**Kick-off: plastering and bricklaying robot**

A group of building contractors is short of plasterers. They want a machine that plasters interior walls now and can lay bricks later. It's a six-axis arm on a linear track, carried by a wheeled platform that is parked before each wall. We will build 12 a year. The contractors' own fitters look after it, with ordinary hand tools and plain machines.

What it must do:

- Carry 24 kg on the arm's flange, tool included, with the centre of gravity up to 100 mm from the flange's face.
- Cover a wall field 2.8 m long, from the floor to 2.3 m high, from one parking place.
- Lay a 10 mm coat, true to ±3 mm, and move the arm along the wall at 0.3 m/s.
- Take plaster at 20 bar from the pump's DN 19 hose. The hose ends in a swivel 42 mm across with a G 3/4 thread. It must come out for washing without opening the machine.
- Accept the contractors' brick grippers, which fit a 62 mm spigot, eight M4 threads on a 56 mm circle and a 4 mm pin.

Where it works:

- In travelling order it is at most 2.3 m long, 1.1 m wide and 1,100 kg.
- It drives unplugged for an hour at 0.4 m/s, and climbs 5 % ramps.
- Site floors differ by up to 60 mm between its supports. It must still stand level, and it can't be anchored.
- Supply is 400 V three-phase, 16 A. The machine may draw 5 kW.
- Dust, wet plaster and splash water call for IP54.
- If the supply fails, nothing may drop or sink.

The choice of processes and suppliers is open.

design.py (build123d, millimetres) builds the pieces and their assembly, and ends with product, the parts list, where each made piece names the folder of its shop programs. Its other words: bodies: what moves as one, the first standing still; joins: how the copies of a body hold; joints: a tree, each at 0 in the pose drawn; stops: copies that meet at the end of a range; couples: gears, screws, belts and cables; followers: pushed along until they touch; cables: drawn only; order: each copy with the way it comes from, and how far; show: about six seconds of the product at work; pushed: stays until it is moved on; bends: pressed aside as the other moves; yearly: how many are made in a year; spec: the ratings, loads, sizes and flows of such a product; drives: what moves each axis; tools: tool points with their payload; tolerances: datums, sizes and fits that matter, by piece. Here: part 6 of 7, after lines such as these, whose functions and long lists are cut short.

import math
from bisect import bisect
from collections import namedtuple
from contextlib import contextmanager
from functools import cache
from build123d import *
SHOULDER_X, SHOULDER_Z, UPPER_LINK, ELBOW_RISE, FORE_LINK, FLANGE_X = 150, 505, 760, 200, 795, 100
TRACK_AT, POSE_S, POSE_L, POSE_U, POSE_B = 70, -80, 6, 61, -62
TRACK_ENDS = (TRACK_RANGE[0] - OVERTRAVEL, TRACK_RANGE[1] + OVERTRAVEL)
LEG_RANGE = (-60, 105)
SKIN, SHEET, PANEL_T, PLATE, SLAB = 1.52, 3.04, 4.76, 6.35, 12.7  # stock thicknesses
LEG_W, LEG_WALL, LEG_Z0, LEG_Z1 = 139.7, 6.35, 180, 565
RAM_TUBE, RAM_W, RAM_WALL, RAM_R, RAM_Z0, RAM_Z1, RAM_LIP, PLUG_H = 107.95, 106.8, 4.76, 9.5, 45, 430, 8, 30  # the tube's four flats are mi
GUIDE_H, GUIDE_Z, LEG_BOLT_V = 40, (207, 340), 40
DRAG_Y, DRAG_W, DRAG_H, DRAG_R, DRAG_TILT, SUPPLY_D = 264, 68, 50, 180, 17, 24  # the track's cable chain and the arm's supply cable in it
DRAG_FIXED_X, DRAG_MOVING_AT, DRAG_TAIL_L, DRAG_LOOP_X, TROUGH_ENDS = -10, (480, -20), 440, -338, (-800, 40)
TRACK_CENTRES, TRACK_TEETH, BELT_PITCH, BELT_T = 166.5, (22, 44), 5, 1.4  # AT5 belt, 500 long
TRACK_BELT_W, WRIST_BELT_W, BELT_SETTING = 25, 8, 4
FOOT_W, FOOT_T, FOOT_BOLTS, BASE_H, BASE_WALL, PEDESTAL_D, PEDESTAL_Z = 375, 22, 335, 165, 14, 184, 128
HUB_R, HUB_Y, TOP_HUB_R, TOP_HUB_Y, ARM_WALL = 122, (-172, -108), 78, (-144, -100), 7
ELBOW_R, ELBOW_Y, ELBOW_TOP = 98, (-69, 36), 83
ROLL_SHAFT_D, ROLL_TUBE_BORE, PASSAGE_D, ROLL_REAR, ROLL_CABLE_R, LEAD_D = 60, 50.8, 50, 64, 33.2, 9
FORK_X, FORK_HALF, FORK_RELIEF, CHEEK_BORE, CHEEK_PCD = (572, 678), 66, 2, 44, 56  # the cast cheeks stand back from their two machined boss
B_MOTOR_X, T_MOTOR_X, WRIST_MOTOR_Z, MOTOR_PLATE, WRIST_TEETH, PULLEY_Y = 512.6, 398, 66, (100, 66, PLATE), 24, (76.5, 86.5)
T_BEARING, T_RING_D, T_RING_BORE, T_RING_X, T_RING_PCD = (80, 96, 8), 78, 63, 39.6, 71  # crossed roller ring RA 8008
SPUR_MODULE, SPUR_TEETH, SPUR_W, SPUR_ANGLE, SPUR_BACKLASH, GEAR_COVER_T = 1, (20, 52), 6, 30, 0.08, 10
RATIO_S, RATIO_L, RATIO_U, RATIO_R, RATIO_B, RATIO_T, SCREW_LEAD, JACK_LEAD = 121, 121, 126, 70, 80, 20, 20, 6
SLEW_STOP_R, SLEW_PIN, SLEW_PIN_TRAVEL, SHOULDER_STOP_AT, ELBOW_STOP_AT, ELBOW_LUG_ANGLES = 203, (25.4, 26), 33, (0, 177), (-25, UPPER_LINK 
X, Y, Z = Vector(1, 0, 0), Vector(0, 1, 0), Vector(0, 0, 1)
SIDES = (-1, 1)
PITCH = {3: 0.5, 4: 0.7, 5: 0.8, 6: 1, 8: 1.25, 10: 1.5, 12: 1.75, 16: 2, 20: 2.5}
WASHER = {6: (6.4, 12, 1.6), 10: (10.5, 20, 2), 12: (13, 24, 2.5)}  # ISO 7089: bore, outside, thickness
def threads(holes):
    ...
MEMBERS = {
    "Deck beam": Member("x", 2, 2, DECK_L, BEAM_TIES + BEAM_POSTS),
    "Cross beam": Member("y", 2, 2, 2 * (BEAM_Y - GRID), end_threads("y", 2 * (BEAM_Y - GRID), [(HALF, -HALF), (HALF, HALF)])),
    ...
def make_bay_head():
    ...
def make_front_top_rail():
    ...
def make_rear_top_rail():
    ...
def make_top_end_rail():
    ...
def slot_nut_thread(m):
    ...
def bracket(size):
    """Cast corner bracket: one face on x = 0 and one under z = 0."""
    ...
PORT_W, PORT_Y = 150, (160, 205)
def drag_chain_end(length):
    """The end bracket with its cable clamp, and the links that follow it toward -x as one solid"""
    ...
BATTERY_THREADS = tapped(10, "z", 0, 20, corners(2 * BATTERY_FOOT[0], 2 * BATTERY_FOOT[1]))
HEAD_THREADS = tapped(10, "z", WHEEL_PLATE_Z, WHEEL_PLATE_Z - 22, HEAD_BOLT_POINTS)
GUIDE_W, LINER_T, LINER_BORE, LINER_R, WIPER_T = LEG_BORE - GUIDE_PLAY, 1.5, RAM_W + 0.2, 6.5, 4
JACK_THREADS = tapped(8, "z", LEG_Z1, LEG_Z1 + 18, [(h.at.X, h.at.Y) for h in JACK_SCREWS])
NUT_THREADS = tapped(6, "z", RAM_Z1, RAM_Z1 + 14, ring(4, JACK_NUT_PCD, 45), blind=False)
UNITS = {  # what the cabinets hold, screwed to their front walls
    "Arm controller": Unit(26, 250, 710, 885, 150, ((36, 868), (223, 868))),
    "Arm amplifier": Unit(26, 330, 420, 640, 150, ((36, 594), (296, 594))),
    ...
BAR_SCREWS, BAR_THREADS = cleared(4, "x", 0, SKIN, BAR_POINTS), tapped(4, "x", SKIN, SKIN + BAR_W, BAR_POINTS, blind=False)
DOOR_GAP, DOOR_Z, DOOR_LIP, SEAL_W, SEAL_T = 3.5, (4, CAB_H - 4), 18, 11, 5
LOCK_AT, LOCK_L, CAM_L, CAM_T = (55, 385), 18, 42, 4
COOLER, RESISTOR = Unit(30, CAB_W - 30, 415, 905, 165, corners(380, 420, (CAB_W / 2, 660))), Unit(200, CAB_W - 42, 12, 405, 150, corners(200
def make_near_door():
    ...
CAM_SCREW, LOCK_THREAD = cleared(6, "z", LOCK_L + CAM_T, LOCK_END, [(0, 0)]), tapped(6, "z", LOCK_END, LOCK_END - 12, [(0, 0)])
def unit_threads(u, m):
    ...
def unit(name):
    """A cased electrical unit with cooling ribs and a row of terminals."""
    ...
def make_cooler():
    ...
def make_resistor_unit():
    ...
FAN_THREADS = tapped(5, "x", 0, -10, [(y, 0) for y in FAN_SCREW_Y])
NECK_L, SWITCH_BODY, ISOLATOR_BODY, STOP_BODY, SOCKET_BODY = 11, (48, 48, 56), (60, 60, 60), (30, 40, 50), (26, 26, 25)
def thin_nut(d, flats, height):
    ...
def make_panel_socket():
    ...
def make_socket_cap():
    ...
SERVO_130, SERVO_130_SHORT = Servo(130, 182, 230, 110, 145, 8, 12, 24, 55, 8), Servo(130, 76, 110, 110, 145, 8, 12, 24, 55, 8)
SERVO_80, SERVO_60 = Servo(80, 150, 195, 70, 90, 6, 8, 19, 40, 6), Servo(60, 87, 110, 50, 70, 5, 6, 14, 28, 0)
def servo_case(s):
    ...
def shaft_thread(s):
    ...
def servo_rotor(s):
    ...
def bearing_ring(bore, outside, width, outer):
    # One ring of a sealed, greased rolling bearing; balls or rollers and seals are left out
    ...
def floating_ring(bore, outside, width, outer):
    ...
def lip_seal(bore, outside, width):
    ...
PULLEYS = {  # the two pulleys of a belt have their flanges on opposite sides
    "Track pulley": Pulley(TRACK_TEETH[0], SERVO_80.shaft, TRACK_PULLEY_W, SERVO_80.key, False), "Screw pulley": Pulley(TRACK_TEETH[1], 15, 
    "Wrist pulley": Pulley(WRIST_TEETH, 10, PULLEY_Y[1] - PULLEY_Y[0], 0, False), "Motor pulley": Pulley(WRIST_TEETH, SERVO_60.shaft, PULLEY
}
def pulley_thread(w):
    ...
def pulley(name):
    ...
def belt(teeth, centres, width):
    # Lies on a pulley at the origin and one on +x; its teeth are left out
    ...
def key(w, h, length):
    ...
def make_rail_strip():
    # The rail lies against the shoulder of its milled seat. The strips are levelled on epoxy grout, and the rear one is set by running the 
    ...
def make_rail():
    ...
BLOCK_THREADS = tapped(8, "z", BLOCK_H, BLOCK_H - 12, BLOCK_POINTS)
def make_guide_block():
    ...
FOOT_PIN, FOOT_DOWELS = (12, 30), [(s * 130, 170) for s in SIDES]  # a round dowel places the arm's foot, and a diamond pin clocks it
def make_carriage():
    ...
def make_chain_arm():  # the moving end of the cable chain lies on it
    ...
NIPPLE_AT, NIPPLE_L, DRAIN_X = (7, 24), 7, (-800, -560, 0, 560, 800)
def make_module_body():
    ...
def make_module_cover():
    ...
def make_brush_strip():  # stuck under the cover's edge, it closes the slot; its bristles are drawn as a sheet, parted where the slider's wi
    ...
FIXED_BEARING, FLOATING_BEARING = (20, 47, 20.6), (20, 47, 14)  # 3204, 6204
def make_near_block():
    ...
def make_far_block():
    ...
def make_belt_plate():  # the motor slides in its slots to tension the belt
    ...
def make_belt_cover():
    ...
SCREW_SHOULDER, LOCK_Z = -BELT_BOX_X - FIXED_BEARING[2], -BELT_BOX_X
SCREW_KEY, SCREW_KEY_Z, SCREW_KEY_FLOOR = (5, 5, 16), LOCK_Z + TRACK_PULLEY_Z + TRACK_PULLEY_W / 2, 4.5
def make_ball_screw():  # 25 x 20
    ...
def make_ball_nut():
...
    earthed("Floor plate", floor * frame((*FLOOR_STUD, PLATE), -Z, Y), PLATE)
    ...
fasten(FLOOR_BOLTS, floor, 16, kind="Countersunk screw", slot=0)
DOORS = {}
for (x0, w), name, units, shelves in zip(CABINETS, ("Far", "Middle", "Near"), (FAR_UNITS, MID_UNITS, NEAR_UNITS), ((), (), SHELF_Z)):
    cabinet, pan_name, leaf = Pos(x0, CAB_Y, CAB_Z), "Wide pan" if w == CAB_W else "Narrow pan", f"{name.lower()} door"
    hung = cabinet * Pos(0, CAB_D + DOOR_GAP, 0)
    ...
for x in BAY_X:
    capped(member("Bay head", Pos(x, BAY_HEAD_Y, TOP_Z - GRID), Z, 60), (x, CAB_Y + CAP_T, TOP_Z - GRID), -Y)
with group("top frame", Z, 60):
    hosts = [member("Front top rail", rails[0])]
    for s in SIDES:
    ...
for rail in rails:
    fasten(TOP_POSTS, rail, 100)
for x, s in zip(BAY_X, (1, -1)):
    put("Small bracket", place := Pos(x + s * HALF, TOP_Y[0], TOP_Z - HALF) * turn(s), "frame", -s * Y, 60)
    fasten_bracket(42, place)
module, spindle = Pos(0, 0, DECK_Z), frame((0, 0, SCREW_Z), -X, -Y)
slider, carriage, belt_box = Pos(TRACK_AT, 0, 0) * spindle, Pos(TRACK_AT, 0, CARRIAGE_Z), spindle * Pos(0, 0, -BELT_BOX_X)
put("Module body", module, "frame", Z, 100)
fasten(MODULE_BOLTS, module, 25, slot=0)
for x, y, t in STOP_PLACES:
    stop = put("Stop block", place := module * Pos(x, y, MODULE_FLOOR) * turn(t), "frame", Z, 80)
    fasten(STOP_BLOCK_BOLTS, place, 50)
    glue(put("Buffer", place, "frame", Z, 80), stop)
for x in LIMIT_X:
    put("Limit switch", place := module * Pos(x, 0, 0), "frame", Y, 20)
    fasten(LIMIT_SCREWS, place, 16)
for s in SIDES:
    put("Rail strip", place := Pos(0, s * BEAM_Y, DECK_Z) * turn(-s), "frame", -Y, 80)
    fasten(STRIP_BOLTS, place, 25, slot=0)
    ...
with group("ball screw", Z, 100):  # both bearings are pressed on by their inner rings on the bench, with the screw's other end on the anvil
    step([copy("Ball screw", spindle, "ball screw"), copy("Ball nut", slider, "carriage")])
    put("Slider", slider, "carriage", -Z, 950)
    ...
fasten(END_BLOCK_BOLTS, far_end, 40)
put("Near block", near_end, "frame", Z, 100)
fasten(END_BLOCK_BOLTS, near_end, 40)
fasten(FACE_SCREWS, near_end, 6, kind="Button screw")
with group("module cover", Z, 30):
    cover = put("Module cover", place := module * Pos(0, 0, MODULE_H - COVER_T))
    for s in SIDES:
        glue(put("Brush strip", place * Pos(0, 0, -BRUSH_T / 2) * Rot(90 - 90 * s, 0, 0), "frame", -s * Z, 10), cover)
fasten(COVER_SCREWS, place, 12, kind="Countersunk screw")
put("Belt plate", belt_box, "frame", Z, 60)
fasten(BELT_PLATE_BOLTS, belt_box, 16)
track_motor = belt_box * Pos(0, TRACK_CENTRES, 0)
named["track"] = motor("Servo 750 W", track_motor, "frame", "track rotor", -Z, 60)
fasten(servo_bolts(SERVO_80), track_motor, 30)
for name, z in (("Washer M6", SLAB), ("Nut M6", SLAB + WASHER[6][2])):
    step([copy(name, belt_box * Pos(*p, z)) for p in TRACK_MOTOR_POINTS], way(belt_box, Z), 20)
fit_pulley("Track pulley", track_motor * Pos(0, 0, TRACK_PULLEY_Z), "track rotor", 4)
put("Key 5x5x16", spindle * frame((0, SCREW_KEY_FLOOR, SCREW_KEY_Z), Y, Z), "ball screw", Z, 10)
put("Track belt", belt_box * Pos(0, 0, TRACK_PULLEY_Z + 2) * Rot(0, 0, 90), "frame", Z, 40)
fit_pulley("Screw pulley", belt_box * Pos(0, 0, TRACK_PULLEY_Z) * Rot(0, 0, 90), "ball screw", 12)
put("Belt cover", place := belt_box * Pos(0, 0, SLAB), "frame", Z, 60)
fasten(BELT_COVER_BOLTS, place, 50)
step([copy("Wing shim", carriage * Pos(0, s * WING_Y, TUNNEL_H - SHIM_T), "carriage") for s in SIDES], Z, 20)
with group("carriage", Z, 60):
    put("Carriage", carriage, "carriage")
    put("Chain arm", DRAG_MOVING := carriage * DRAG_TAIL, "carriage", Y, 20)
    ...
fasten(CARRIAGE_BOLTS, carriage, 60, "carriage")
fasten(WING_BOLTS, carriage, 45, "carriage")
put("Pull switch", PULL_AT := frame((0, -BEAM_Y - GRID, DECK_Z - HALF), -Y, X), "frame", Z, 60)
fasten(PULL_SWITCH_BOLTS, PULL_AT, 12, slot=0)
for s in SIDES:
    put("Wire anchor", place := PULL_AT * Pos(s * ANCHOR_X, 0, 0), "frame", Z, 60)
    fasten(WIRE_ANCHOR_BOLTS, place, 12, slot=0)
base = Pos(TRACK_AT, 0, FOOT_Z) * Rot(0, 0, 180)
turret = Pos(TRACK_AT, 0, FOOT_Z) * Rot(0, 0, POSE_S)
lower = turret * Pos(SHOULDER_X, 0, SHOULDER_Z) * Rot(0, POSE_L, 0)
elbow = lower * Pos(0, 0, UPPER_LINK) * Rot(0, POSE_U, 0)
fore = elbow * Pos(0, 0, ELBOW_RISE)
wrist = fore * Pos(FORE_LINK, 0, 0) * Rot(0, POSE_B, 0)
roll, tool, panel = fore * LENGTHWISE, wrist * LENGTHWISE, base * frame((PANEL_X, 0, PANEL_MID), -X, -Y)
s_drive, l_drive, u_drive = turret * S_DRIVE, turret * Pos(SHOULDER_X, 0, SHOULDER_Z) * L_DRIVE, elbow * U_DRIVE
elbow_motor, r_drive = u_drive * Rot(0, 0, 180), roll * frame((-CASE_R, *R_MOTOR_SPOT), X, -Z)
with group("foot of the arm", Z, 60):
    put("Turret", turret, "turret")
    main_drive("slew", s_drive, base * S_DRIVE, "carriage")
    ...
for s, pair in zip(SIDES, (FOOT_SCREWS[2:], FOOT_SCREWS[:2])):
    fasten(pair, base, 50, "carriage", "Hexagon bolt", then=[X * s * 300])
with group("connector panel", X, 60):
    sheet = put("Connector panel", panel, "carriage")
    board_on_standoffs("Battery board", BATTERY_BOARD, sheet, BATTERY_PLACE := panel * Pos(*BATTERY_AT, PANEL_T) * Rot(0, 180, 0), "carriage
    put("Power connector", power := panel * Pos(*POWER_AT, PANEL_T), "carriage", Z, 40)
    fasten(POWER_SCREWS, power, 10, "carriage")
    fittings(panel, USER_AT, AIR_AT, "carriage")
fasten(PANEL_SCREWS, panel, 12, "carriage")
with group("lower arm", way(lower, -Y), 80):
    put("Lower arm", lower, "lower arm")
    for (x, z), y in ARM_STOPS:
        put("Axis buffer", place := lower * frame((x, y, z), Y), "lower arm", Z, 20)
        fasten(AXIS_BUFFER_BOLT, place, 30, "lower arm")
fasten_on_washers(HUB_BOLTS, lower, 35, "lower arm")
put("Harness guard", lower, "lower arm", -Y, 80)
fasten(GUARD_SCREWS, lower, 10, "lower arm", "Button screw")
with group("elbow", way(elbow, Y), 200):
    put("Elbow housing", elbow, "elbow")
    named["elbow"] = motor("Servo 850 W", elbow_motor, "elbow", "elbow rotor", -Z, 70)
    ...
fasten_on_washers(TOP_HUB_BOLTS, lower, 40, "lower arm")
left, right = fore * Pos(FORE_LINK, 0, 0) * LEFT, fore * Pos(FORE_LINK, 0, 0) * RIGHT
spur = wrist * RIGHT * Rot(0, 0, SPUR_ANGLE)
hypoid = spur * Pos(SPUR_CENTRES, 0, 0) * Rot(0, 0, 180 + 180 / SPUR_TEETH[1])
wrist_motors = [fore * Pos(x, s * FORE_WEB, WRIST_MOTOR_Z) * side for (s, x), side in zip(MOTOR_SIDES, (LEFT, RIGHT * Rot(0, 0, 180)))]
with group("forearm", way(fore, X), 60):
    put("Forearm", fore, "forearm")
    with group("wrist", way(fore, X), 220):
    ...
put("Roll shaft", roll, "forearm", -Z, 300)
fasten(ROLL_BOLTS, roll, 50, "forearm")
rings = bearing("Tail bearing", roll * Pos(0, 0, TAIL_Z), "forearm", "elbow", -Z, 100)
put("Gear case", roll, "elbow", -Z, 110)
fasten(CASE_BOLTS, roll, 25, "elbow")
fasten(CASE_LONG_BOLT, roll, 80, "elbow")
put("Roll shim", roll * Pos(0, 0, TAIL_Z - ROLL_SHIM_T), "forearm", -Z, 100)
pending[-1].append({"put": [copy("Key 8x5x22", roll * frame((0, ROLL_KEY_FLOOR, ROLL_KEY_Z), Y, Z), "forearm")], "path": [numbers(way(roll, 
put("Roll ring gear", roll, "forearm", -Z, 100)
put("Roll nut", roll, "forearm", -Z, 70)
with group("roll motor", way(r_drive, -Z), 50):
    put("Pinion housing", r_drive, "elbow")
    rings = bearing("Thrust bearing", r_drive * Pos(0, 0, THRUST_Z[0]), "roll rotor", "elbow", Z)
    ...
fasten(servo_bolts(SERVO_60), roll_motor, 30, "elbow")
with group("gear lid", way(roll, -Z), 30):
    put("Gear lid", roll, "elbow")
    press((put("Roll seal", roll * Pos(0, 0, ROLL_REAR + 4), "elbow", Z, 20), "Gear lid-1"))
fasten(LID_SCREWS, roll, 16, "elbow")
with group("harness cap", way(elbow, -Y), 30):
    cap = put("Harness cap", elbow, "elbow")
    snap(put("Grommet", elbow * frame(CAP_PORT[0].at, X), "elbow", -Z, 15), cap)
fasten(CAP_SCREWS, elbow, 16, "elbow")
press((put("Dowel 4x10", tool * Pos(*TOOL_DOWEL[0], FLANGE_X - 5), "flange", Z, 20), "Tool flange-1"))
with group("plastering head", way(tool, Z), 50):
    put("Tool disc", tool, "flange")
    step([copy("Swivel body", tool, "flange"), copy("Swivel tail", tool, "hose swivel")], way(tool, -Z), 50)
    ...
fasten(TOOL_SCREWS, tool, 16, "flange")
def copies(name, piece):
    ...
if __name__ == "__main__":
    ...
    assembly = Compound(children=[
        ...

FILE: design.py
        *copies("Panel socket", make_panel_socket()),  # Panel socket
        *copies("Socket cap", make_socket_cap()),  # Socket cap
        *copies("Arm controller", unit("Arm controller")),  # Arm controller
        *copies("Arm amplifier", unit("Arm amplifier")),  # Arm amplifier
        *copies("Converter", unit("Converter")),  # Converter
        *copies("Contactor unit", unit("Contactor unit")),  # Contactor unit
        *copies("Near door", make_near_door()),  # Near door
        *copies("Cooler", make_cooler()),  # Cooler
        *copies("Resistor unit", make_resistor_unit()),  # Resistor unit
        *copies("Bay head", make_bay_head()),  # Bay head
        *copies("Front top rail", make_front_top_rail()),  # Front top rail
        *copies("Top end rail", make_top_end_rail()),  # Top end rail
        *copies("Rear top rail", make_rear_top_rail()),  # Rear top rail
        *copies("Small bracket", bracket(42)),  # Small bracket
        *copies("Module body", make_module_body()),  # Module body
        *copies("Stop block", make_stop_block()),  # Stop block
        *copies("Buffer", make_buffer()),  # Buffer
        *copies("Limit switch", make_limit_switch()),  # Limit switch
        *copies("Rail strip", make_rail_strip()),  # Rail strip
        *copies("Rail", make_rail()),  # Rail
        *copies("Guide block", make_guide_block()),  # Guide block
        *copies("Ball screw", make_ball_screw()),  # Ball screw
        *copies("Ball nut", make_ball_nut()),  # Ball nut
        *copies("Slider", make_slider()),  # Slider
        *copies("Glide pad", make_glide_pad()),  # Glide pad
        *copies("Floating bearing inner", bearing_ring(*FLOATING_BEARING, False)),  # Floating bearing inner
        *copies("Floating bearing outer", bearing_ring(*FLOATING_BEARING, True)),  # Floating bearing outer

        *copies("Far block", make_far_block()),  # Far block
        *copies("Near block", make_near_block()),  # Near block
        *copies("Fixed bearing inner", bearing_ring(*FIXED_BEARING, False)),  # Fixed bearing inner
        *copies("Fixed bearing outer", bearing_ring(*FIXED_BEARING, True)),  # Fixed bearing outer
        *copies("Lock nut", make_lock_nut()),  # Lock nut
        *copies("Module cover", make_module_cover()),  # Module cover
        *copies("Brush strip", make_brush_strip()),  # Brush strip
        *copies("Grease nipple", make_grease_nipple()),  # Grease nipple
        *copies("Belt plate", make_belt_plate()),  # Belt plate
        *copies("Servo 750 W", servo_case(SERVO_80)),  # Servo 750 W
        *copies("Servo 750 W rotor", servo_rotor(SERVO_80)),  # Servo 750 W rotor
        *copies("Washer M6", washer(6)),  # Washer M6
        *copies("Track pulley", pulley("Track pulley")),  # Track pulley
        *copies("Key 5x5x16", key(*SCREW_KEY)),  # Key 5x5x16
        *copies("Track belt", belt(TRACK_TEETH[::-1], TRACK_CENTRES, TRACK_BELT_W)),  # Track belt
        *copies("Screw pulley", pulley("Screw pulley")),  # Screw pulley
        *copies("Belt cover", make_belt_cover()),  # Belt cover
        *copies("Wing shim", make_wing_shim()),  # Wing shim
        *copies("Carriage", make_carriage()),  # Carriage
        *copies("Chain arm", make_chain_arm()),  # Chain arm
        *copies("Chain tail", drag_chain_end(DRAG_TAIL_L)),  # Chain tail
        *copies("Dowel 12x30", dowel(*FOOT_PIN)),  # Dowel 12x30
        *copies("Diamond pin 12x30", diamond_pin(*FOOT_PIN)),  # Diamond pin 12x30
        *copies("Turret", make_turret()),  # Turret
        *copies("Motor adapter", make_motor_adapter()),  # Motor adapter
        *copies("Input seal", lip_seal(38, 52, 7)),  # Input seal
        *copies("Servo 2 kW", servo_case(SERVO_130)),  # Servo 2 kW
        *copies("Servo 2 kW rotor", servo_rotor(SERVO_130)),  # Servo 2 kW rotor
        *copies("Input gear", input_gear(INPUT_END)),  # Input gear
        *copies("Reducer case", make_reducer_case()),  # Reducer case
        *copies("Reducer carrier", make_reducer_carrier()),  # Reducer carrier
        *copies("Diamond pin 8x16", diamond_pin(*CARRIER_PIN)),  # Diamond pin 8x16
        *copies("Trough cover", make_trough_cover()),  # Trough cover
        *copies("Thumb screw", make_thumb_screw()),  # Thumb screw
        *copies("Cable hood", make_cable_hood()),  # Cable hood
        *copies("Base", make_base()),  # Base
        *copies("Stop pin", make_stop_pin()),  # Stop pin
        *copies("Connector panel", make_connector_panel()),  # Connector panel
        *copies("Power connector", make_power_connector()),  # Power connector
        *copies("User socket", make_user_socket()),  # User socket
        *copies("Air fitting", make_air_fitting()),  # Air fitting
        *copies("Fitting nut", thin_nut(14, 19, 5)),  # Fitting nut
        *copies("Lower arm", make_lower_arm()),  # Lower arm
        *copies("Axis buffer", make_axis_buffer()),  # Axis buffer
        *copies("Washer M12", washer(12)),  # Washer M12
        *copies("Harness guard", make_harness_guard()),  # Harness guard
        *copies("Elbow housing", make_elbow_housing()),  # Elbow housing
        *copies("Servo 850 W", servo_case(SERVO_130_SHORT)),  # Servo 850 W
        *copies("Servo 850 W rotor", servo_rotor(SERVO_130_SHORT)),  # Servo 850 W rotor
        *copies("Long input gear", input_gear(INPUT2_END)),  # Long input gear
        *copies("Small reducer case", make_small_reducer_case()),  # Small reducer case
        *copies("Small reducer carrier", make_small_reducer_carrier()),  # Small reducer carrier
        *copies("User plate", make_user_plate()),  # User plate
        *copies("Roll bearing inner", make_roll_inner_ring()),  # Roll bearing inner
        *copies("Roll bearing outer", make_roll_outer_ring()),  # Roll bearing outer
        *copies("Washer M10", washer(10)),  # Washer M10
        *copies("Forearm", make_forearm()),  # Forearm
        *copies("Wrist body", make_wrist_body()),  # Wrist body
        *copies("Wave output", make_wave_output()),  # Wave output
        *copies("Wave flexspline", make_wave_fixed()),  # Wave flexspline
        *copies("Wrist sleeve", make_wrist_sleeve()),  # Wrist sleeve
        *copies("Tool pinion", make_tool_pinion()),  # Tool pinion
        *copies("Pinion bearing inner", bearing_ring(*PINION_BEARING, False)),  # Pinion bearing inner
        *copies("Pinion bearing outer", bearing_ring(*PINION_BEARING, True)),  # Pinion bearing outer
        *copies("Pinion shim", shim_ring(PINION_BEARING[0], 13)),  # Pinion shim
        *copies("Key 3x3x6", key(*SPUR_KEY)),  # Key 3x3x6
        *copies("Spur wheel", make_spur_wheel()),  # Spur wheel
        *copies("End washer", make_end_washer()),  # End washer
        *copies("Dowel 4x10", dowel(4, 10)),  # Dowel 4x10
        *copies("Gear cover", make_gear_cover()),  # Gear cover
        *copies("Bearing 6805 inner", bearing_ring(*TRUNNION_BEARING, False)),  # Bearing 6805 inner
        *copies("Bearing 6805 outer", bearing_ring(*TRUNNION_BEARING, True)),  # Bearing 6805 outer
        *copies("Tool ring gear", make_tool_ring_gear()),  # Tool ring gear
        *copies("Sleeve seal", lip_seal(SLEEVE_D[1], T_RING_BORE, 5)),  # Sleeve seal
        *copies("Ring shim", shim_ring(T_BEARING[0], RING_SHOULDER)),  # Ring shim
        *copies("Tool bearing inner", bearing_ring(*T_BEARING, False)),  # Tool bearing inner
        *copies("Tool bearing outer", bearing_ring(*T_BEARING, True)),  # Tool bearing outer
        *copies("Wrist cap", make_wrist_cap()),  # Wrist cap
        *copies("Flange seal", lip_seal(RING_SHOULDER, 100, FLANGE_SEAL_W)),  # Flange seal
        *copies("Tool flange", make_tool_flange()),  # Tool flange
        *copies("Centring ring", make_centring_ring()),  # Centring ring
        *copies("Bearing 6800 inner", bearing_ring(*SMALL_BEARING, False)),  # Bearing 6800 inner
        *copies("Bearing 6800 outer", bearing_ring(*SMALL_BEARING, True)),  # Bearing 6800 outer
        *copies("Wave generator", make_wave_generator()),  # Wave generator
        *copies("Bend shaft", make_bend_shaft()),  # Bend shaft
        *copies("Key 3x3x10", key(*BEND_KEY)),  # Key 3x3x10
        *copies("Trunnion", make_trunnion()),  # Trunnion
        *copies("Spur pinion", make_spur_pinion()),  # Spur pinion
        *copies("Wrist pulley", pulley("Wrist pulley")),  # Wrist pulley
        *copies("Motor plate", make_motor_plate()),  # Motor plate
        *copies("Servo 400 W", servo_case(SERVO_60)),  # Servo 400 W
        *copies("Servo 400 W rotor", servo_rotor(SERVO_60)),  # Servo 400 W rotor
        *copies("Bend belt", belt((WRIST_TEETH, WRIST_TEETH), math.hypot(FORE_LINK - B_MOTOR_X, WRIST_MOTOR_Z), WRIST_BELT_W)),  # Bend belt
        *copies("Motor pulley", pulley("Motor pulley")),  # Motor pulley
        *copies("Tool belt", belt((WRIST_TEETH, WRIST_TEETH), math.hypot(FORE_LINK - T_MOTOR_X, WRIST_MOTOR_Z), WRIST_BELT_W)),  # Tool belt
        *copies("Hatch cover", make_hatch_cover()),  # Hatch cover
        *copies("Grommet", make_grommet()),  # Grommet
        *copies("Left cover", make_left_cover()),  # Left cover
        *copies("Right cover", make_right_cover()),  # Right cover
        *copies("Roll shaft", make_roll_shaft()),  # Roll shaft
        *copies("Gear case", make_gear_case()),  # Gear case
        *copies("Tail bearing inner", floating_ring(*TAIL_BEARING, False)),  # Tail bearing inner
        *copies("Tail bearing outer", floating_ring(*TAIL_BEARING, True)),  # Tail bearing outer
        *copies("Key 8x5x22", key(*ROLL_KEY)),  # Key 8x5x22
        *copies("Roll ring gear", make_roll_ring_gear()),  # Roll ring gear
        *copies("Roll shim", shim_ring(ROLL_SHAFT_D, 66, ROLL_SHIM_T)),  # Roll shim
        *copies("Roll nut", make_roll_nut()),  # Roll nut
        *copies("Thrust shim", shim_ring(THRUST_BEARING[0], 26)),  # Thrust shim
        *copies("Pinion housing", make_pinion_housing()),  # Pinion housing
        *copies("Thrust bearing inner", bearing_ring(*THRUST_BEARING, False)),  # Thrust bearing inner
        *copies("Thrust bearing outer", bearing_ring(*THRUST_BEARING, True)),  # Thrust bearing outer
        *copies("Roll pinion", make_roll_pinion()),  # Roll pinion
        *copies("Circlip 20", circlip(20)),  # Circlip 20
        *copies("Gear lid", make_gear_lid()),  # Gear lid
        *copies("Roll seal", lip_seal(*ROLL_SEAL)),  # Roll seal
        *copies("Harness cap", make_harness_cap()),  # Harness cap
        *copies("Tool disc", make_tool_disc()),  # Tool disc
        *copies("Swivel body", make_swivel_body()),  # Swivel body
        *copies("Swivel tail", make_swivel_tail()),  # Swivel tail
        *copies("Nozzle", make_nozzle()),  # Nozzle
        *copies("Nozzle gasket", make_nozzle_gasket()),  # Nozzle gasket
        *copies("Nozzle catch", make_nozzle_catch()),  # Nozzle catch
        *copies("Blade holder", make_blade_holder()),  # Blade holder
        *copies("Blade", make_blade()),  # Blade
        *copies("Cap screw M8x100", screw("Cap screw", 8, 100)),  # Cap screw M8x100
        *copies("Cap screw M8x80", screw("Cap screw", 8, 80)),  # Cap screw M8x80
        *copies("Cap screw M8x25", screw("Cap screw", 8, 25)),  # Cap screw M8x25
        *copies("Cap screw M10x20", screw("Cap screw", 10, 20)),  # Cap screw M10x20
        *copies("Cap screw M8x50", screw("Cap screw", 8, 50)),  # Cap screw M8x50
        *copies("Cap screw M8x22", screw("Cap screw", 8, 22)),  # Cap screw M8x22
        *copies("Cap screw M8x12", screw("Cap screw", 8, 12)),  # Cap screw M8x12
        *copies("Cap screw M8x16", screw("Cap screw", 8, 16)),  # Cap screw M8x16
        *copies("Cap screw M8x60", screw("Cap screw", 8, 60)),  # Cap screw M8x60
        *copies("Cap screw M10x30", screw("Cap screw", 10, 30)),  # Cap screw M10x30
        *copies("Cap screw M6x12", screw("Cap screw", 6, 12)),  # Cap screw M6x12
        *copies("Cap screw M8x35", screw("Cap screw", 8, 35)),  # Cap screw M8x35
        *copies("Cap screw M6x40", screw("Cap screw", 6, 40)),  # Cap screw M6x40
        *copies("Countersunk screw M6x16", screw("Countersunk screw", 6, 16)),  # Countersunk screw M6x16
        *copies("Button screw M6x20", screw("Button screw", 6, 20)),  # Button screw M6x20
        *copies("Button screw M8x25", screw("Button screw", 8, 25)),  # Button screw M8x25
        *copies("Cap screw M8x40", screw("Cap screw", 8, 40)),  # Cap screw M8x40
        *copies("Button screw M6x12", screw("Button screw", 6, 12)),  # Button screw M6x12
        *copies("Countersunk screw M8x25", screw("Countersunk screw", 8, 25)),  # Countersunk screw M8x25
        *copies("Cap screw M6x8", screw("Cap screw", 6, 8)),  # Cap screw M6x8
        *copies("Button screw M6x10", screw("Button screw", 6, 10)),  # Button screw M6x10
        *copies("Countersunk screw M8x16", screw("Countersunk screw", 8, 16)),  # Countersunk screw M8x16
        *copies("Button screw M4x10", screw("Button screw", 4, 10)),  # Button screw M4x10
        *copies("Cap screw M3x6", screw("Cap screw", 3, 6)),  # Cap screw M3x6
        *copies("Button screw M5x10", screw("Button screw", 5, 10)),  # Button screw M5x10
        *copies("Cap screw M4x16", screw("Cap screw", 4, 16)),  # Cap screw M4x16
        *copies("Cap screw M8x30", screw("Cap screw", 8, 30)),  # Cap screw M8x30
        *copies("Cap screw M6x20", screw("Cap screw", 6, 20)),  # Cap screw M6x20
        *copies("Countersunk screw M4x12", screw("Countersunk screw", 4, 12)),  # Countersunk screw M4x12
        *copies("Cap screw M6x16", screw("Cap screw", 6, 16)),  # Cap screw M6x16
        *copies("Cap screw M6x30", screw("Cap screw", 6, 30)),  # Cap screw M6x30
        *copies("Set screw M4x4", screw("Set screw", 4, 4)),  # Set screw M4x4
        *copies("Set screw M4x12", screw("Set screw", 4, 12)),  # Set screw M4x12
        *copies("Cap screw M4x50", screw("Cap screw", 4, 50)),  # Cap screw M4x50
        *copies("Cap screw M5x45", screw("Cap screw", 5, 45)),  # Cap screw M5x45
        *copies("Cap screw M5x10", screw("Cap screw", 5, 10)),  # Cap screw M5x10
        *copies("Cap screw M12x16", screw("Cap screw", 12, 16)),  # Cap screw M12x16
        *copies("Cap screw M5x12", screw("Cap screw", 5, 12)),  # Cap screw M5x12
        *copies("Set screw M6x6", screw("Set screw", 6, 6)),  # Set screw M6x6
        *copies("Set screw M6x8", screw("Set screw", 6, 8)),  # Set screw M6x8
        *copies("Cap screw M12x40", screw("Cap screw", 12, 40)),  # Cap screw M12x40
        *copies("Hexagon bolt M16x50", screw("Hexagon bolt", 16, 50)),  # Hexagon bolt M16x50
        *copies("Cap screw M4x10", screw("Cap screw", 4, 10)),  # Cap screw M4x10
        *copies("Cap screw M12x30", screw("Cap screw", 12, 30)),  # Cap screw M12x30
        *copies("Cap screw M12x35", screw("Cap screw", 12, 35)),  # Cap screw M12x35
        *copies("Cap screw M8x90", screw("Cap screw", 8, 90)),  # Cap screw M8x90
        *copies("Cap screw M5x20", screw("Cap screw", 5, 20)),  # Cap screw M5x20
        *copies("Cap screw M10x40", screw("Cap screw", 10, 40)),  # Cap screw M10x40
        *copies("Cap screw M4x30", screw("Cap screw", 4, 30)),  # Cap screw M4x30
        *copies("Cap screw M4x12", screw("Cap screw", 4, 12)),  # Cap screw M4x12
        *copies("Cap screw M5x16", screw("Cap screw", 5, 16)),  # Cap screw M5x16
        *copies("Cap screw M4x20", screw("Cap screw", 4, 20)),  # Cap screw M4x20
        *copies("Countersunk screw M4x10", screw("Countersunk screw", 4, 10)),  # Countersunk screw M4x10
        *copies("Cap screw M5x14", screw("Cap screw", 5, 14)),  # Cap screw M5x14
        *copies("Cap screw M6x50", screw("Cap screw", 6, 50)),  # Cap screw M6x50
        *copies("Cap screw M6x25", screw("Cap screw", 6, 25)),  # Cap screw M6x25
        *copies("Cap screw M6x80", screw("Cap screw", 6, 80)),  # Cap screw M6x80
        *copies("Set screw M4x6", screw("Set screw", 4, 6)),  # Set screw M4x6
        *copies("Cap screw M5x30", screw("Cap screw", 5, 30)),  # Cap screw M5x30
        *copies("Button screw M6x16", screw("Button screw", 6, 16)),  # Button screw M6x16
        *copies("Button screw M4x6", screw("Button screw", 4, 6)),  # Button screw M4x6
    ])

# ================================================================ the product
BLUE, GREY, BLACK, ALUMINIUM = "#12399e paint", "#c4bfb4 paint", "#141414 paint", "aluminium"
AL, PROFILE, CAST_AL, SHEET_AL, STEEL_SHEET = "aluminium 6061-T6", "aluminium 6063-T6", "aluminium A356", "aluminium 5052-H32", "steel DC01"
MADE = [
    (PROFILE, ALUMINIUM, [n for n in MEMBERS if n != "Hanger post"] + ["Module body", "Leg housing"]),
    (PROFILE, "#242424 paint", ["Hanger post"]),
    (SHEET_AL, ALUMINIUM, ["Near cheek", "Far cheek", "Floor plate", "Leg plate", "Bay panel", "Module cover", "Chain trough", "Motor plate", "Filter frame"]),
    (SHEET_AL, BLACK, ["Frame brace", "Chain arm"]),
    (SHEET_AL, "#77735f paint", ["Connector panel"]),
    (SHEET_AL, "#8a8886 paint", ["End plate"]),
    (SHEET_AL, BLUE, ["Trough cover", "User plate"]),
    (SHEET_AL, "#6b665c paint", ["Blade holder", "Nozzle catch"]),
    ("stainless steel 304", "#2b2b2b paint", ["Blade"]),
    (AL, ALUMINIUM, ["Wheel plate", "Castor plate", "Leg spacer", "Leg guide", "Leg top", "Ram head", "Ram sole", "Rail strip", "Stop block", "Carriage", "Slider", "Belt plate", "Motor adapter", "Centring ring"]),
    (AL, BLACK, ["Near block", "Far block", "Tool disc", "Pinion housing"]),
    (AL, BLUE, ["Gear case", "Gear lid", "Gear cover", "Wrist cap"]),
    (STEEL_SHEET, GREY, ["Near cabinet", "Middle cabinet", "Far cabinet", "Wide pan", "Narrow pan", "Near roof", "Middle roof", "Far roof", "Near door", "Middle door", "Far door"]),
    (STEEL_SHEET, BLUE, ["Harness guard", "Hatch cover"]),
    ("stainless steel 304", "stainless steel", ["Wing shim", "Wrist sleeve"]),
    ("mild steel S235", "zinc steel", ["Ram"]),
    ("cast iron", BLUE, ["Base", "Turret"]),
    # the foundry delivers these solution treated, quenched and aged to T6
    (CAST_AL, BLUE, ["Lower arm", "Elbow housing", "Harness cap", "Forearm", "Left cover", "Right cover", "Wrist body"]),
    ("steel C45", "blackened steel", ["Roll shaft", "Roll nut", "Trunnion", "Tool flange", "Stop pin", "End washer"]),
    ("steel C45", "steel", ["Bend shaft"]),
    ("alloy steel 42CrMo4", "steel", ["Spur pinion", "Spur wheel"]),
    ("acetal (POM)", "#e6d8bc plastic", ["Nozzle"]),
    ("PA12", "#141414 plastic", ["Belt cover", "Window plug"]),
    ("PA12", BLUE, ["Cable hood"]),
    ("FR4", "green", ["Brake board", "Battery board"]),
]
pieces = {name: {"folder": name.lower().replace(" ", "_"), "material": material, "finish": finish} for material, finish, names in MADE for name in names}
for name, m in MEMBERS.items():
    pieces[name]["threads"] = threads(m.holes)


def bought(name, what, grams, finish="steel", material="steel", holes=(), **more):
    pieces[name] = {"bought": what, "grams": grams, "finish": finish, "material": material, **({"threads": threads(holes)} if threads(holes) else {}), **more}


def thread(male, d, pitch, a, b):
    return [{"male": male, "d": d, "pitch": pitch, "from": [0, 0, a], "to": [0, 0, b]}]


for name in places:
    kind, _, size = name.rpartition(" ")
    if kind in SCREW_KINDS:
        pieces[name] = {"bought": f"{SCREW_KINDS[kind]} {size}"}
for name, size in {"Tapping screw": "TAPPING 4.2x9.5", "Standoff": "STANDOFF M3x10", "Dowel 12x30": "ISO2338 12x30", "Dowel 4x10": "ISO2338 4x10", "Earth stud": "STUD M6x15",
                   "Nut M6": "ISO4032 M6", "Roof gland": "GLAND M16", **{f"Washer M{m}": f"ISO7089 M{m}" for m in WASHER}}.items():
    pieces[name] = {"bought": size}
for name, size in (("Bearing 6800", 6800), ("Bearing 6805", 6805), ("Floating bearing", 6204)):
    pieces.update({f"{name} {part}": {"bought": f"BEARING {size}"} for part in ("inner", "outer")})
for name, what, grams in (("Fixed bearing", "double-row angular contact bearing 3204, 20 x 47 x 20.6", 80), ("Tail bearing", "thin ball bearing 6812, 60 x 78 x 10", 52),
                          ("Thrust bearing", "double-row angular contact bearing 3904, 20 x 37 x 13", 26), ("Pinion bearing", "angular contact bearing 7000 A, 10 x 26 x 8", 10),
                          ("Tool bearing", "crossed roller bearing RA 8008, 80 x 96 x 8", 55), ("Roll bearing", "crossed roller bearing XU 060111 with mounting holes", 600)):
    for part in ("inner", "outer"):
        bought(f"{name} {part}", what, grams)
for (d, length), grams in ((FOOT_PIN, 21), (CARRIER_PIN, 5)):
    bought(f"Diamond pin {d}x{length}", f"hardened and ground diamond dowel pin {d} x {length}, press-fit shank {d} p6, head {d - DIAMOND_PLAY:g} with lands {DIAMOND_LAND[d]} wide", grams)
for m in (6, 8):
    bought(f"Slot nut M{m}", f"T-slot nut M{m} for a 10 mm slot", 18, "zinc steel", holes=slot_nut_thread(m))
bought("End cap", "end cap for 45 x 45 profile", 8, "black plastic", "PA6")
bought("Large bracket", "corner bracket 88 x 88 for 45 series profile", 190, ALUMINIUM, AL)
bought("Small bracket", "corner bracket 42 x 42 for 45 series profile", 60, ALUMINIUM, AL)
WHEEL_UNIT = "steered drive wheel unit 250 mm, 48 V: braked 750 W gear motor 40:1 and 200 W steering gear motor"
bought("Steering head", WHEEL_UNIT, 14000, "#0b7f8c paint", holes=HEAD_THREADS)
bought("Wheel motors", WHEEL_UNIT, 5500, BLACK)
bought("Wheel gearbox", WHEEL_UNIT, 14000, BLACK)
bought("Brake cap", WHEEL_UNIT, 250, ALUMINIUM, AL)
bought("Wheel hub", WHEEL_UNIT, 6000, BLACK)
bought("Tyre", WHEEL_UNIT, 1300, "#b97a2e rubber", "TPU")
for name, grams, finish in (("Castor top", 1400, "zinc steel"), ("Castor fork", 2000, "zinc steel"), ("Castor wheel", 3800, "#b97a2e paint")):
    bought(name, "swivel castor 250 mm, 500 kg", grams, finish)
JACK = "self-locking screw jack 10 kN, lead screw Tr 30 x 6, with gearbox 36:1, load cell and braked 400 W servo motor"
bought("Jack case", JACK, 6500, ALUMINIUM, AL, JACK_THREADS)
bought("Jack motor", JACK, 1900, BLACK)
bought("Cell plug", JACK, 30, "#1f7fd0 plastic", "PA6")
bought("Guide liner", f"self-adhesive polyamide bearing strip {GUIDE_H} x {LINER_T}, dry running, cut to length", 29, "white plastic", "PA6")
bought("Ram wiper", f"steel-backed slideway wiper, {WIPER_T} thick, mitred to a frame for a {RAM_W:.0f} square", 55, "black rubber", "rubber NBR")
bought("Jack screw", JACK, 3200)
bought("Jack nut", JACK, 700, "bronze", "phosphor bronze", NUT_THREADS)
bought("Foot", "levelling foot 110 mm, M20", 900, "stainless steel", threads=thread(True, 20, 2.5, RAM_Z0 + 26, RAM_Z0))
bought("Junction box", "junction box 150 x 160 x 78 with terminals", 700, "#cfcabd plastic", "PC")
bought("Pull switch", "latching pull-wire stop switch for two wires, IP65, two break contacts, trips on a pull or a broken wire", 400, "red plastic", "PA6")
bought("Wire anchor", "end anchor with tensioner for a 4 mm pull wire", 120, "zinc steel")
bought("Hanging chain", "cable chain 32 x 70 with end brackets", 900, "black plastic", "PA6")
bought("Chain tail", f"cable chain {DRAG_H} x {DRAG_W}, radius {DRAG_R}, 33 links, with pivoting end bracket and cable clamp", 2100, "black plastic", "PA6")
bought("Chain foot", f"end bracket for cable chain {DRAG_H} x {DRAG_W}, with cable clamp", 160, "black plastic", "PA6")
bought("Battery", "traction battery 48 V 80 Ah, sealed lead-acid, in a steel trough with 125 A fuse", 110000, BLACK, holes=BATTERY_THREADS)
for name, what, grams in (("Arm controller", "robot controller with two-channel safety board, 24 V 60 W", 4500), ("Arm amplifier", "seven-axis servo amplifier 400 V 5 kW", 9000),
                          ("Converter", "converter 400 V 16 A with mains filter", 7000), ("Contactor unit", "two safety contactors 400 V 25 A with breaker and residual-current device", 4500),
                          ("Axis amplifier", "four-axis servo amplifier 400 V 2 kW", 8000), ("PLC", "PLC with inclinometer and network switch, 24 V 20 W", 2000),
                          ("Power supply", "power supply 400 V to 24 V 20 A, with decoupling diodes for a second source", 2200),
                          ("Wheel controller", "four-channel wheel controller 48 V, 2 x 60 A and 2 x 15 A, with brake outputs", 4500), ("Charger", "battery charger 400 V to 48 V 15 A", 3500),
                          ("Battery contactors", "two DC safety contactors 48 V 150 A with mirror contacts, precharge and branch fuses", 2400), ("DC converter", "DC converter 48 V to 24 V 20 A", 1500)):
    bought(name, what, grams, "#3a3d42 paint", holes=unit_threads(UNITS[name], 4))
bought("Cooler", "cabinet heat exchanger with fans, 24 V 60 W", 11000, "#c9ccce paint", holes=unit_threads(COOLER, 6))
bought("Resistor unit", "braking resistor 1 kW with thermal cut-out, cased", 9000, BLACK, holes=unit_threads(RESISTOR, 6))
FAN, ENTRY = "cross-flow filter fan 24 V 6 W, IP54, with slide-in G4 mat", f"split cable entry frame {PORT_W} x {PORT_Y[1] - PORT_Y[0]}, IP54, with gasket and sealing inserts that give strain relief"
bought("Fan", FAN, 450, "black plastic", "PA6", FAN_THREADS)
bought("Fan mat", FAN, 5, "#2b2b2b plastic", "foam")
bought("Louvre mat", "G4 filter mat, 10 thick, cut to size", 18, "#2b2b2b plastic", "foam")
bought("Entry frame", ENTRY, 95, "black plastic", "PA6")
for name in DOORS:
    bought(f"{name} entry seal", ENTRY, 70, "black rubber", "rubber EPDM")
bought("Earth bar", "protective earth bar, brass, nine terminals to 16 mm2", 105, "brass", "brass C360", BAR_THREADS)
bought("Rating plate", "blank self-adhesive rating plate 92 x 36", 5, ALUMINIUM, AL)
for name, what, grams in (("Stop contacts", "emergency stop switch 22 mm, two break contacts", 45), ("Main switch", "main switch 400 V 25 A, three poles, 22 mm mounting", 120),
                          ("Battery isolator", "battery isolator switch 48 V 150 A, two poles, 22 mm mounting", 260), ("Panel socket", "keyed socket 24 V, 12 poles, 22 mm mounting", 25)):
    bought(name, what, grams, "black plastic", "PA6", threads=thread(True, 22, 1.5, 0, NECK_L))
for name, what in (("Stop button", "latching mushroom head 40 mm"), ("Switch handle", "lockable rotary handle 60 mm")):
    bought(name, what, 30, "red plastic", "PA6", threads=thread(False, 22, 1.5, SKIN, NECK_L + 1))
bought("Socket cap", "ring nut with dust cap for a 22 mm socket", 12, "black plastic", "PA6", threads=thread(False, 22, 1.5, SKIN, NECK_L + 1))
bought("Frame knuckle", "weld-on hinge 12 mm with 90 degree stop, frame half", 35, GREY)
bought("Door knuckle", "weld-on hinge 12 mm with 90 degree stop, door half", 25, GREY)
bought("Hinge pin", "knurled hinge pin 6 x 58 with head", 15, "zinc steel")
LOCK = "quarter-turn cabinet lock 22 mm with friction spring and cam"
bought("Lock housing", LOCK, 35, "chrome", threads=thread(True, 22, 1.5, -SKIN, LOCK_L))

bought("Lock insert", LOCK, 20, "chrome", holes=LOCK_THREAD)
bought("Lock cam", LOCK, 35, "zinc steel")
bought("Lock ring", "thin nut M22 x 1.5", 8, "zinc steel", threads=thread(False, 22, 1.5, 0, 5))
for name, grams in (("Wide seal", 30), ("Narrow seal", 28)):
    bought(name, f"self-adhesive foam sealing strip {SEAL_W} x {SEAL_T}, cut to length", grams, "black rubber", "foam EPDM")
bought("Mains gland", "cable gland M32 x 1.5 with cord grip, for 13 to 21 mm", 45, "grey plastic", "PA6", threads=thread(True, 32, 1.5, 0, -15))
bought("Mains gland nut", "thin nut M32 x 1.5", 8, "grey plastic", "PA6", threads=thread(False, 32, 1.5, 0, 7))
bought("Roof gland nut", "thin nut M16 x 1.5", 2, "grey plastic", "PA6", threads=thread(False, 16, 1.5, 0, 5))
bought("Port grommet", "oblong cable grommet 150 x 45 for 1.5 mm sheet", 9, "black rubber", "rubber EPDM")
bought("Floor grommet", "oblong cable grommet 170 x 60 for a 6 mm plate", 16, "black rubber", "rubber EPDM")
bought("Earth lug", "ring terminal M6 for 4 mm2", 2, "brass", "copper")
bought("Glide pad", "self-adhesive polyamide glide pad 100 x 60 x 2.5", 16, "white plastic", "PA6")
bought("Brush strip", "self-adhesive sealing brush strip, 13 mm bristles, cut to length", 40, "black plastic", "PA6", flexible=True)
bought("Grease nipple", "flush funnel grease nipple M6", 1.5, "zinc steel", threads=thread(True, 6, PITCH[6], 0, -NIPPLE_L))
bought("Rail", "profile rail size 30, 1790 long", 8000)
bought("Guide block", "linear guide block size 30", 950, "#55585c paint", holes=BLOCK_THREADS)
bought("Buffer", "cellular polyurethane buffer 50 x 24 x 50", 35, "#d8c27a rubber", "TPU")
bought("Limit switch", "inductive proximity switch 24 V, break contact, 4 mm range, with 5 m lead", 60, "black plastic", "PA6")
bought("Ball screw", "ball screw 25 x 20 with flange nut", 6800, threads=thread(True, 20, 1, LOCK_Z + 13, LOCK_Z - 2))
bought("Ball nut", "ball screw 25 x 20 with flange nut", 480)
bought("Lock nut", "self-locking shaft nut M20 x 1", 40, "blackened steel", threads=thread(False, 20, 1, 0, 11))
for name, s, what, grams in (("Servo 2 kW", SERVO_130, "2 kW, 11.5 N m", 11000), ("Servo 850 W", SERVO_130_SHORT, "850 W, 5.4 N m", 6500), ("Servo 750 W", SERVO_80, "750 W, 2.4 N m", 3000), ("Servo 400 W", SERVO_60, "400 W, 1.27 N m", 1400)):
    what = f"AC servo motor {what}, wound for up to {5000 if s.w > 60 else 6000} rpm, flange {s.w}, with shaft seal, 24 V spring brake and absolute encoder"
    bought(name, what, 0.75 * grams, BLACK)
    bought(f"{name} rotor", what, 0.25 * grams, holes=shaft_thread(s))
for (name, w), grams in zip(PULLEYS.items(), (50, 270, 26, 24)):
    bought(name, f"toothed pulley {'AT5' if w.key else 'T5'}, {w.teeth} teeth, one flange, bore {w.bore}" + " with keyway" * bool(w.key), grams, ALUMINIUM, AL, pulley_thread(w))
for name, what, grams in (("Track belt", "AT5-500 x 25", 42), ("Bend belt", "T5-700 x 8", 16), ("Tool belt", "T5-925 x 8", 20)):
    bought(name, f"toothed belt {what}", grams, "black rubber", "rubber CR")
LARGE, SMALL = f"cycloidal reducer, frame 125, {RATIO_S}:1, with main bearings and seal", f"cycloidal reducer, frame 42, {RATIO_U}:1, with main bearings and seal"
bought("Reducer case", LARGE, 6000)
bought("Reducer carrier", LARGE, 7900, holes=RV_THREADS)
bought("Input gear", LARGE, 330)
bought("Small reducer case", SMALL, 2600)
bought("Small reducer carrier", SMALL, 3700, holes=RV2_THREADS)
bought("Long input gear", SMALL, 520)
ROLL_SET, WAVE, TOOL_SET = f"hypoid reducer set {RATIO_R}:1, hollow", f"strain wave reducer, size 20, {RATIO_B}:1, with crossed roller bearing and keyed Oldham hub", f"hypoid reducer set {RATIO_T}:1, hollow"
bought("Roll ring gear", ROLL_SET, 820)
bought("Roll pinion", ROLL_SET, 85, holes=ROLL_PINION_THREAD)
bought("Wave output", WAVE, 340)
bought("Wave flexspline", WAVE, 280, holes=WAVE_THREADS)
bought("Wave generator", WAVE, 150)
bought("Tool ring gear", TOOL_SET, 570, holes=T_RING_THREADS)
bought("Tool pinion", TOOL_SET, 32, holes=PINION_THREAD)
bought("Pinion shim", "shim ring 10 x 13 x 0.5, chosen to suit", 0.2)
bought("Ring shim", "shim ring 80 x 85 x 0.5, chosen to suit", 2.5)
bought("Roll shim", "shim ring 60 x 66 x 1, chosen to suit", 4.5)
bought("Thrust shim", "shim ring 20 x 26 x 0.5, chosen to suit", 0.8)
pieces["Roll shaft"]["threads"] = thread(True, ROLL_THREAD_D, ROLL_THREAD_PITCH, ROLL_REAR, ROLL_THREAD_END)
pieces["Roll nut"]["threads"] = thread(False, ROLL_THREAD_D, ROLL_THREAD_PITCH, ROLL_REAR, ROLL_NUT_THREAD_END)
SWIVEL = "hose swivel DN 19, 40 bar, sealed, with crimp tail and G 3/4 bulkhead thread"
bought("Swivel body", SWIVEL, 200, "stainless steel", "stainless steel 304", threads=thread(True, G34_D, G34_PITCH, TOOL_FACE + 11, TOOL_FACE))
bought("Swivel tail", SWIVEL, 130, "stainless steel", "stainless steel 304")
bought("Nozzle gasket", "flat gasket 24 x 15 x 2 for G 3/4", 0.7, "black rubber", "rubber EPDM")
pieces["Nozzle"]["threads"] = thread(False, G34_D, G34_PITCH, TOOL_FACE, TOOL_FACE + G34_DEPTH)
bought("Axis buffer", "polyurethane buffer 36 x 24 on a steel bush", 70, "#12399e rubber", "TPU")
bought("Thumb screw", "knurled thumb screw M5 x 10, tall head", 22, "blackened steel", threads=thread(True, 5, PITCH[5], 0, -10))
for name, size, grams in (("Input seal", "38 x 52 x 7", 12), ("Roll seal", "65 x 80 x 8", 21), ("Flange seal", "85 x 100 x 6", 24), ("Sleeve seal", "55 x 63 x 5", 7)):
    bought(name, f"radial lip seal {size}", grams, "black rubber", "rubber NBR")
bought("Grommet", "split cable grommet 9 x 22 for a 3.5 mm wall", 2.5, "black rubber", "rubber NBR")
bought("Circlip 20", "circlip DIN 471 20 x 1.2", 1.3, "blackened steel", "spring steel")
bought("Key 3x3x6", "parallel key DIN 6885 3 x 3 x 6", 0.4)
bought("Key 3x3x10", "parallel key DIN 6885 3 x 3 x 10", 0.7)
bought("Key 5x5x16", "parallel key DIN 6885 5 x 5 x 16", 3)
bought("Key 8x5x22", "parallel key DIN 6885, low form, 8 x 5 x 22", 6)
bought("Power connector", "heavy-duty connector, 400 V 25 A, keyed, with hood and gland", 480, ALUMINIUM, AL)
bought("User socket", "round socket, shell 20, 17 poles, with cap", 45, BLACK, AL)
bought("Air fitting", "bulkhead union 3/8 inch with plug", 50, "brass", "brass C360", threads=thread(True, 14, 1.5, PANEL_T, -18))
bought("Fitting nut", "thin nut M14 x 1.5", 8, "brass", "brass C360", threads=thread(False, 14, 1.5, 0, 5))


def hinge(name, on, moves, place, axis, limits=None, **more):
    return {"name": name, "type": "hinge", "on": on, "moves": moves, "at": numbers(place.position), "axis": numbers(way(place, axis)), **({"range": list(limits)} if limits else {}), **more}


def slide(name, moves, place, axis, limits, on="frame"):
    return {"name": name, "type": "slide", "on": on, "moves": moves, "at": numbers(place.position), "axis": numbers(axis), "range": list(limits)}


def drive(joint, by, rated, peak, speed, **more):
    return {"joint": joint, "by": list(by), "rated": rated, "peak": peak, "speed": speed, "brake": True, **more}


def unit_couple(follows, driver, ratio, a, b):
    return {"follows": follows, "drive": driver, "ratio": ratio, "between": [a, b], "unit": True}


SLEW_NOW, TRAVEL = POSE_S + 180, [x - TRACK_AT for x in TRACK_ENDS]
# The ranges are those of the arm on its own, the elbow's against the lower arm. On the platform the controller's zones keep it off cabinets, top frame, deck and floor.
joints = [
    slide("track", "carriage", carriage, X, TRAVEL),
    hinge("slew", "carriage", "turret", turret * Pos(0, 0, BASE_H), Z, (-180 - SLEW_NOW, 180 - SLEW_NOW)),
    hinge("shoulder", "turret", "lower arm", lower * Pos(0, HUB_Y[1], 0), Y, (-105 - POSE_L, 155 - POSE_L)),
    hinge("elbow", "lower arm", "elbow", elbow * Pos(0, ELBOW_Y[0] - 30, 0), Y, (-160 - POSE_U, 86 - POSE_U)),
    hinge("roll", "elbow", "forearm", fore * Pos(ROLL_SEAT_X + 8, 0, 0), X, (-200, 200)),
    hinge("bend", "forearm", "wrist", wrist, Y, (-150 - POSE_B, 150 - POSE_B)),
    hinge("tool", "wrist", "flange", wrist * Pos(T_SEAT_X + 4, 0, 0), X, (-455, 455)),
    hinge("hose swivel", "flange", "hose swivel", tool * Pos(0, 0, SWIVEL_Z + 5), Z),
    slide("stop pin", "stop pin", SLEW_PIN_AT, way(base, Y), (-SLEW_PIN_TRAVEL, SLEW_PIN_TRAVEL), "carriage"),
    hinge("ball screw", "frame", "ball screw", spindle, Z),
    hinge("track rotor", "frame", "track rotor", track_motor, Z),
    hinge("slew rotor", "turret", "slew rotor", s_drive, Z),
    hinge("shoulder rotor", "turret", "shoulder rotor", l_drive, Z),
    hinge("elbow rotor", "elbow", "elbow rotor", u_drive, Z),
    hinge("roll rotor", "elbow", "roll rotor", r_drive, Z),
    hinge("wave generator", "forearm", "wave generator", left * Pos(0, 0, FORK_HALF), Z),
    hinge("bend rotor", "forearm", "bend rotor", wrist_motors[0], Z),
    hinge("tool pinion", "wrist", "tool pinion", hypoid * Pos(0, 0, SPUR_Z[0]), Z),
    hinge("tool input", "wrist", "tool input", spur * Pos(0, 0, FORK_HALF), Z),
    hinge("tool rotor", "forearm", "tool rotor", wrist_motors[1], Z),
]
couples = [
    unit_couple("ball screw", "track", 360 / SCREW_LEAD, "Ball screw-1", "Ball nut-1"),
    {"follows": "track rotor", "drive": "ball screw", "between": ["Track pulley-1", "Screw pulley-1"], "belt": "Track belt-1"},
    unit_couple("slew rotor", "slew", RATIO_S, "Input gear-1", "Reducer carrier-1"),
    unit_couple("shoulder rotor", "shoulder", -RATIO_L, "Input gear-2", "Reducer carrier-2"),
    unit_couple("elbow rotor", "elbow", RATIO_U, "Long input gear-1", "Small reducer carrier-1"),
    unit_couple("roll rotor", "roll", RATIO_R, "Roll pinion-1", "Roll ring gear-1"),
    unit_couple("wave generator", "bend", RATIO_B + 1, "Wave generator-1", "Wave output-1"),
    {"follows": "bend rotor", "drive": "wave generator", "between": ["Motor pulley-1", "Wrist pulley-1"], "belt": "Bend belt-1"},
    unit_couple("tool pinion", "tool", RATIO_T, "Tool pinion-1", "Tool ring gear-1"),
    {"follows": "tool input", "drive": "tool pinion", "ratio": -SPUR_TEETH[1] / SPUR_TEETH[0], "between": ["Spur pinion-1", "Spur wheel-1"]},
    {"follows": "tool rotor", "drive": "tool input", "between": ["Motor pulley-2", "Wrist pulley-2"], "belt": "Tool belt-1"},
]
# The drives are listed with what their motors, gears and bearings give. The platform stands free, so the safety board holds them, in work and in every stop ramp, to the speeds below
# and to 150 deg/s2 on slew, shoulder and elbow, 1.5 m/s2 on the track and 0.1 g on the wheels. At full reach with 24 kg, 2100 N m or more hold the platform down about its front feet;
# all three main axes at these limits together take 1250 N m of it, and a stop on the brakes alone gives it 40 J of the 260 J that would overturn it.
# The arm is enabled only while the load cells show all four feet loaded. The rams draw in and the wheels turn only with the arm folded over the track;
# the battery, low between the castors, then keeps the platform upright on a slope of 10.8 degrees, and to 0.24 g sideways, where the wheels' brakes give 0.14 g.
SAFE_SPEED = {"track": 300, "slew": 60, "shoulder": 60, "elbow": 60}
drives = [
    drive("track", named["track"], 1350, 4000, 500),
    drive("slew", named["slew"], 1100, 3000, 197),
    drive("shoulder", named["shoulder"], 1100, 3000, 190),
    drive("elbow", named["elbow"], 412, 1029, 210),
    drive("roll", named["roll"], 53, 150, 410),
    drive("bend", named["bend"], 50, 96, 410),
    drive("tool", named["tool"], 40, 60, 620, **{"with": "bend"}),
]
stops = [{"joint": "track", "at": at, "between": ["Slider-1", f"Buffer-{n}"]} for n, at in enumerate(TRAVEL, 1)]
stops += [{"joint": "stop pin", "at": s * SLEW_PIN_TRAVEL, "between": ["Stop pin-1", "Base-1"]} for s in SIDES]
for n, (s, t, axis) in enumerate(LEGS, 1):
    joints += [slide(f"leg {n}", f"ram {n}", axis * Pos(0, 0, GUIDE_Z[0]), Z, LEG_RANGE), hinge(f"jack screw {n}", "frame", f"jack screw {n}", axis * Pos(0, 0, LEG_Z1), Z)]
    couples.append(unit_couple(f"jack screw {n}", f"leg {n}", -360 / JACK_LEAD, f"Jack screw-{n}", f"Jack nut-{n}"))
    drives.append(drive(f"leg {n}", (f"Jack case-{n}", f"Jack screw-{n}"), 10000, 15000, 8))
    stops += [{"joint": f"leg {n}", "at": LEG_RANGE[0], "between": [f"Jack nut-{n}", f"Jack screw-{n}"]}, {"joint": f"leg {n}", "at": LEG_RANGE[1], "between": [f"Ram head-{n}", f"Leg top-{n}"]}]
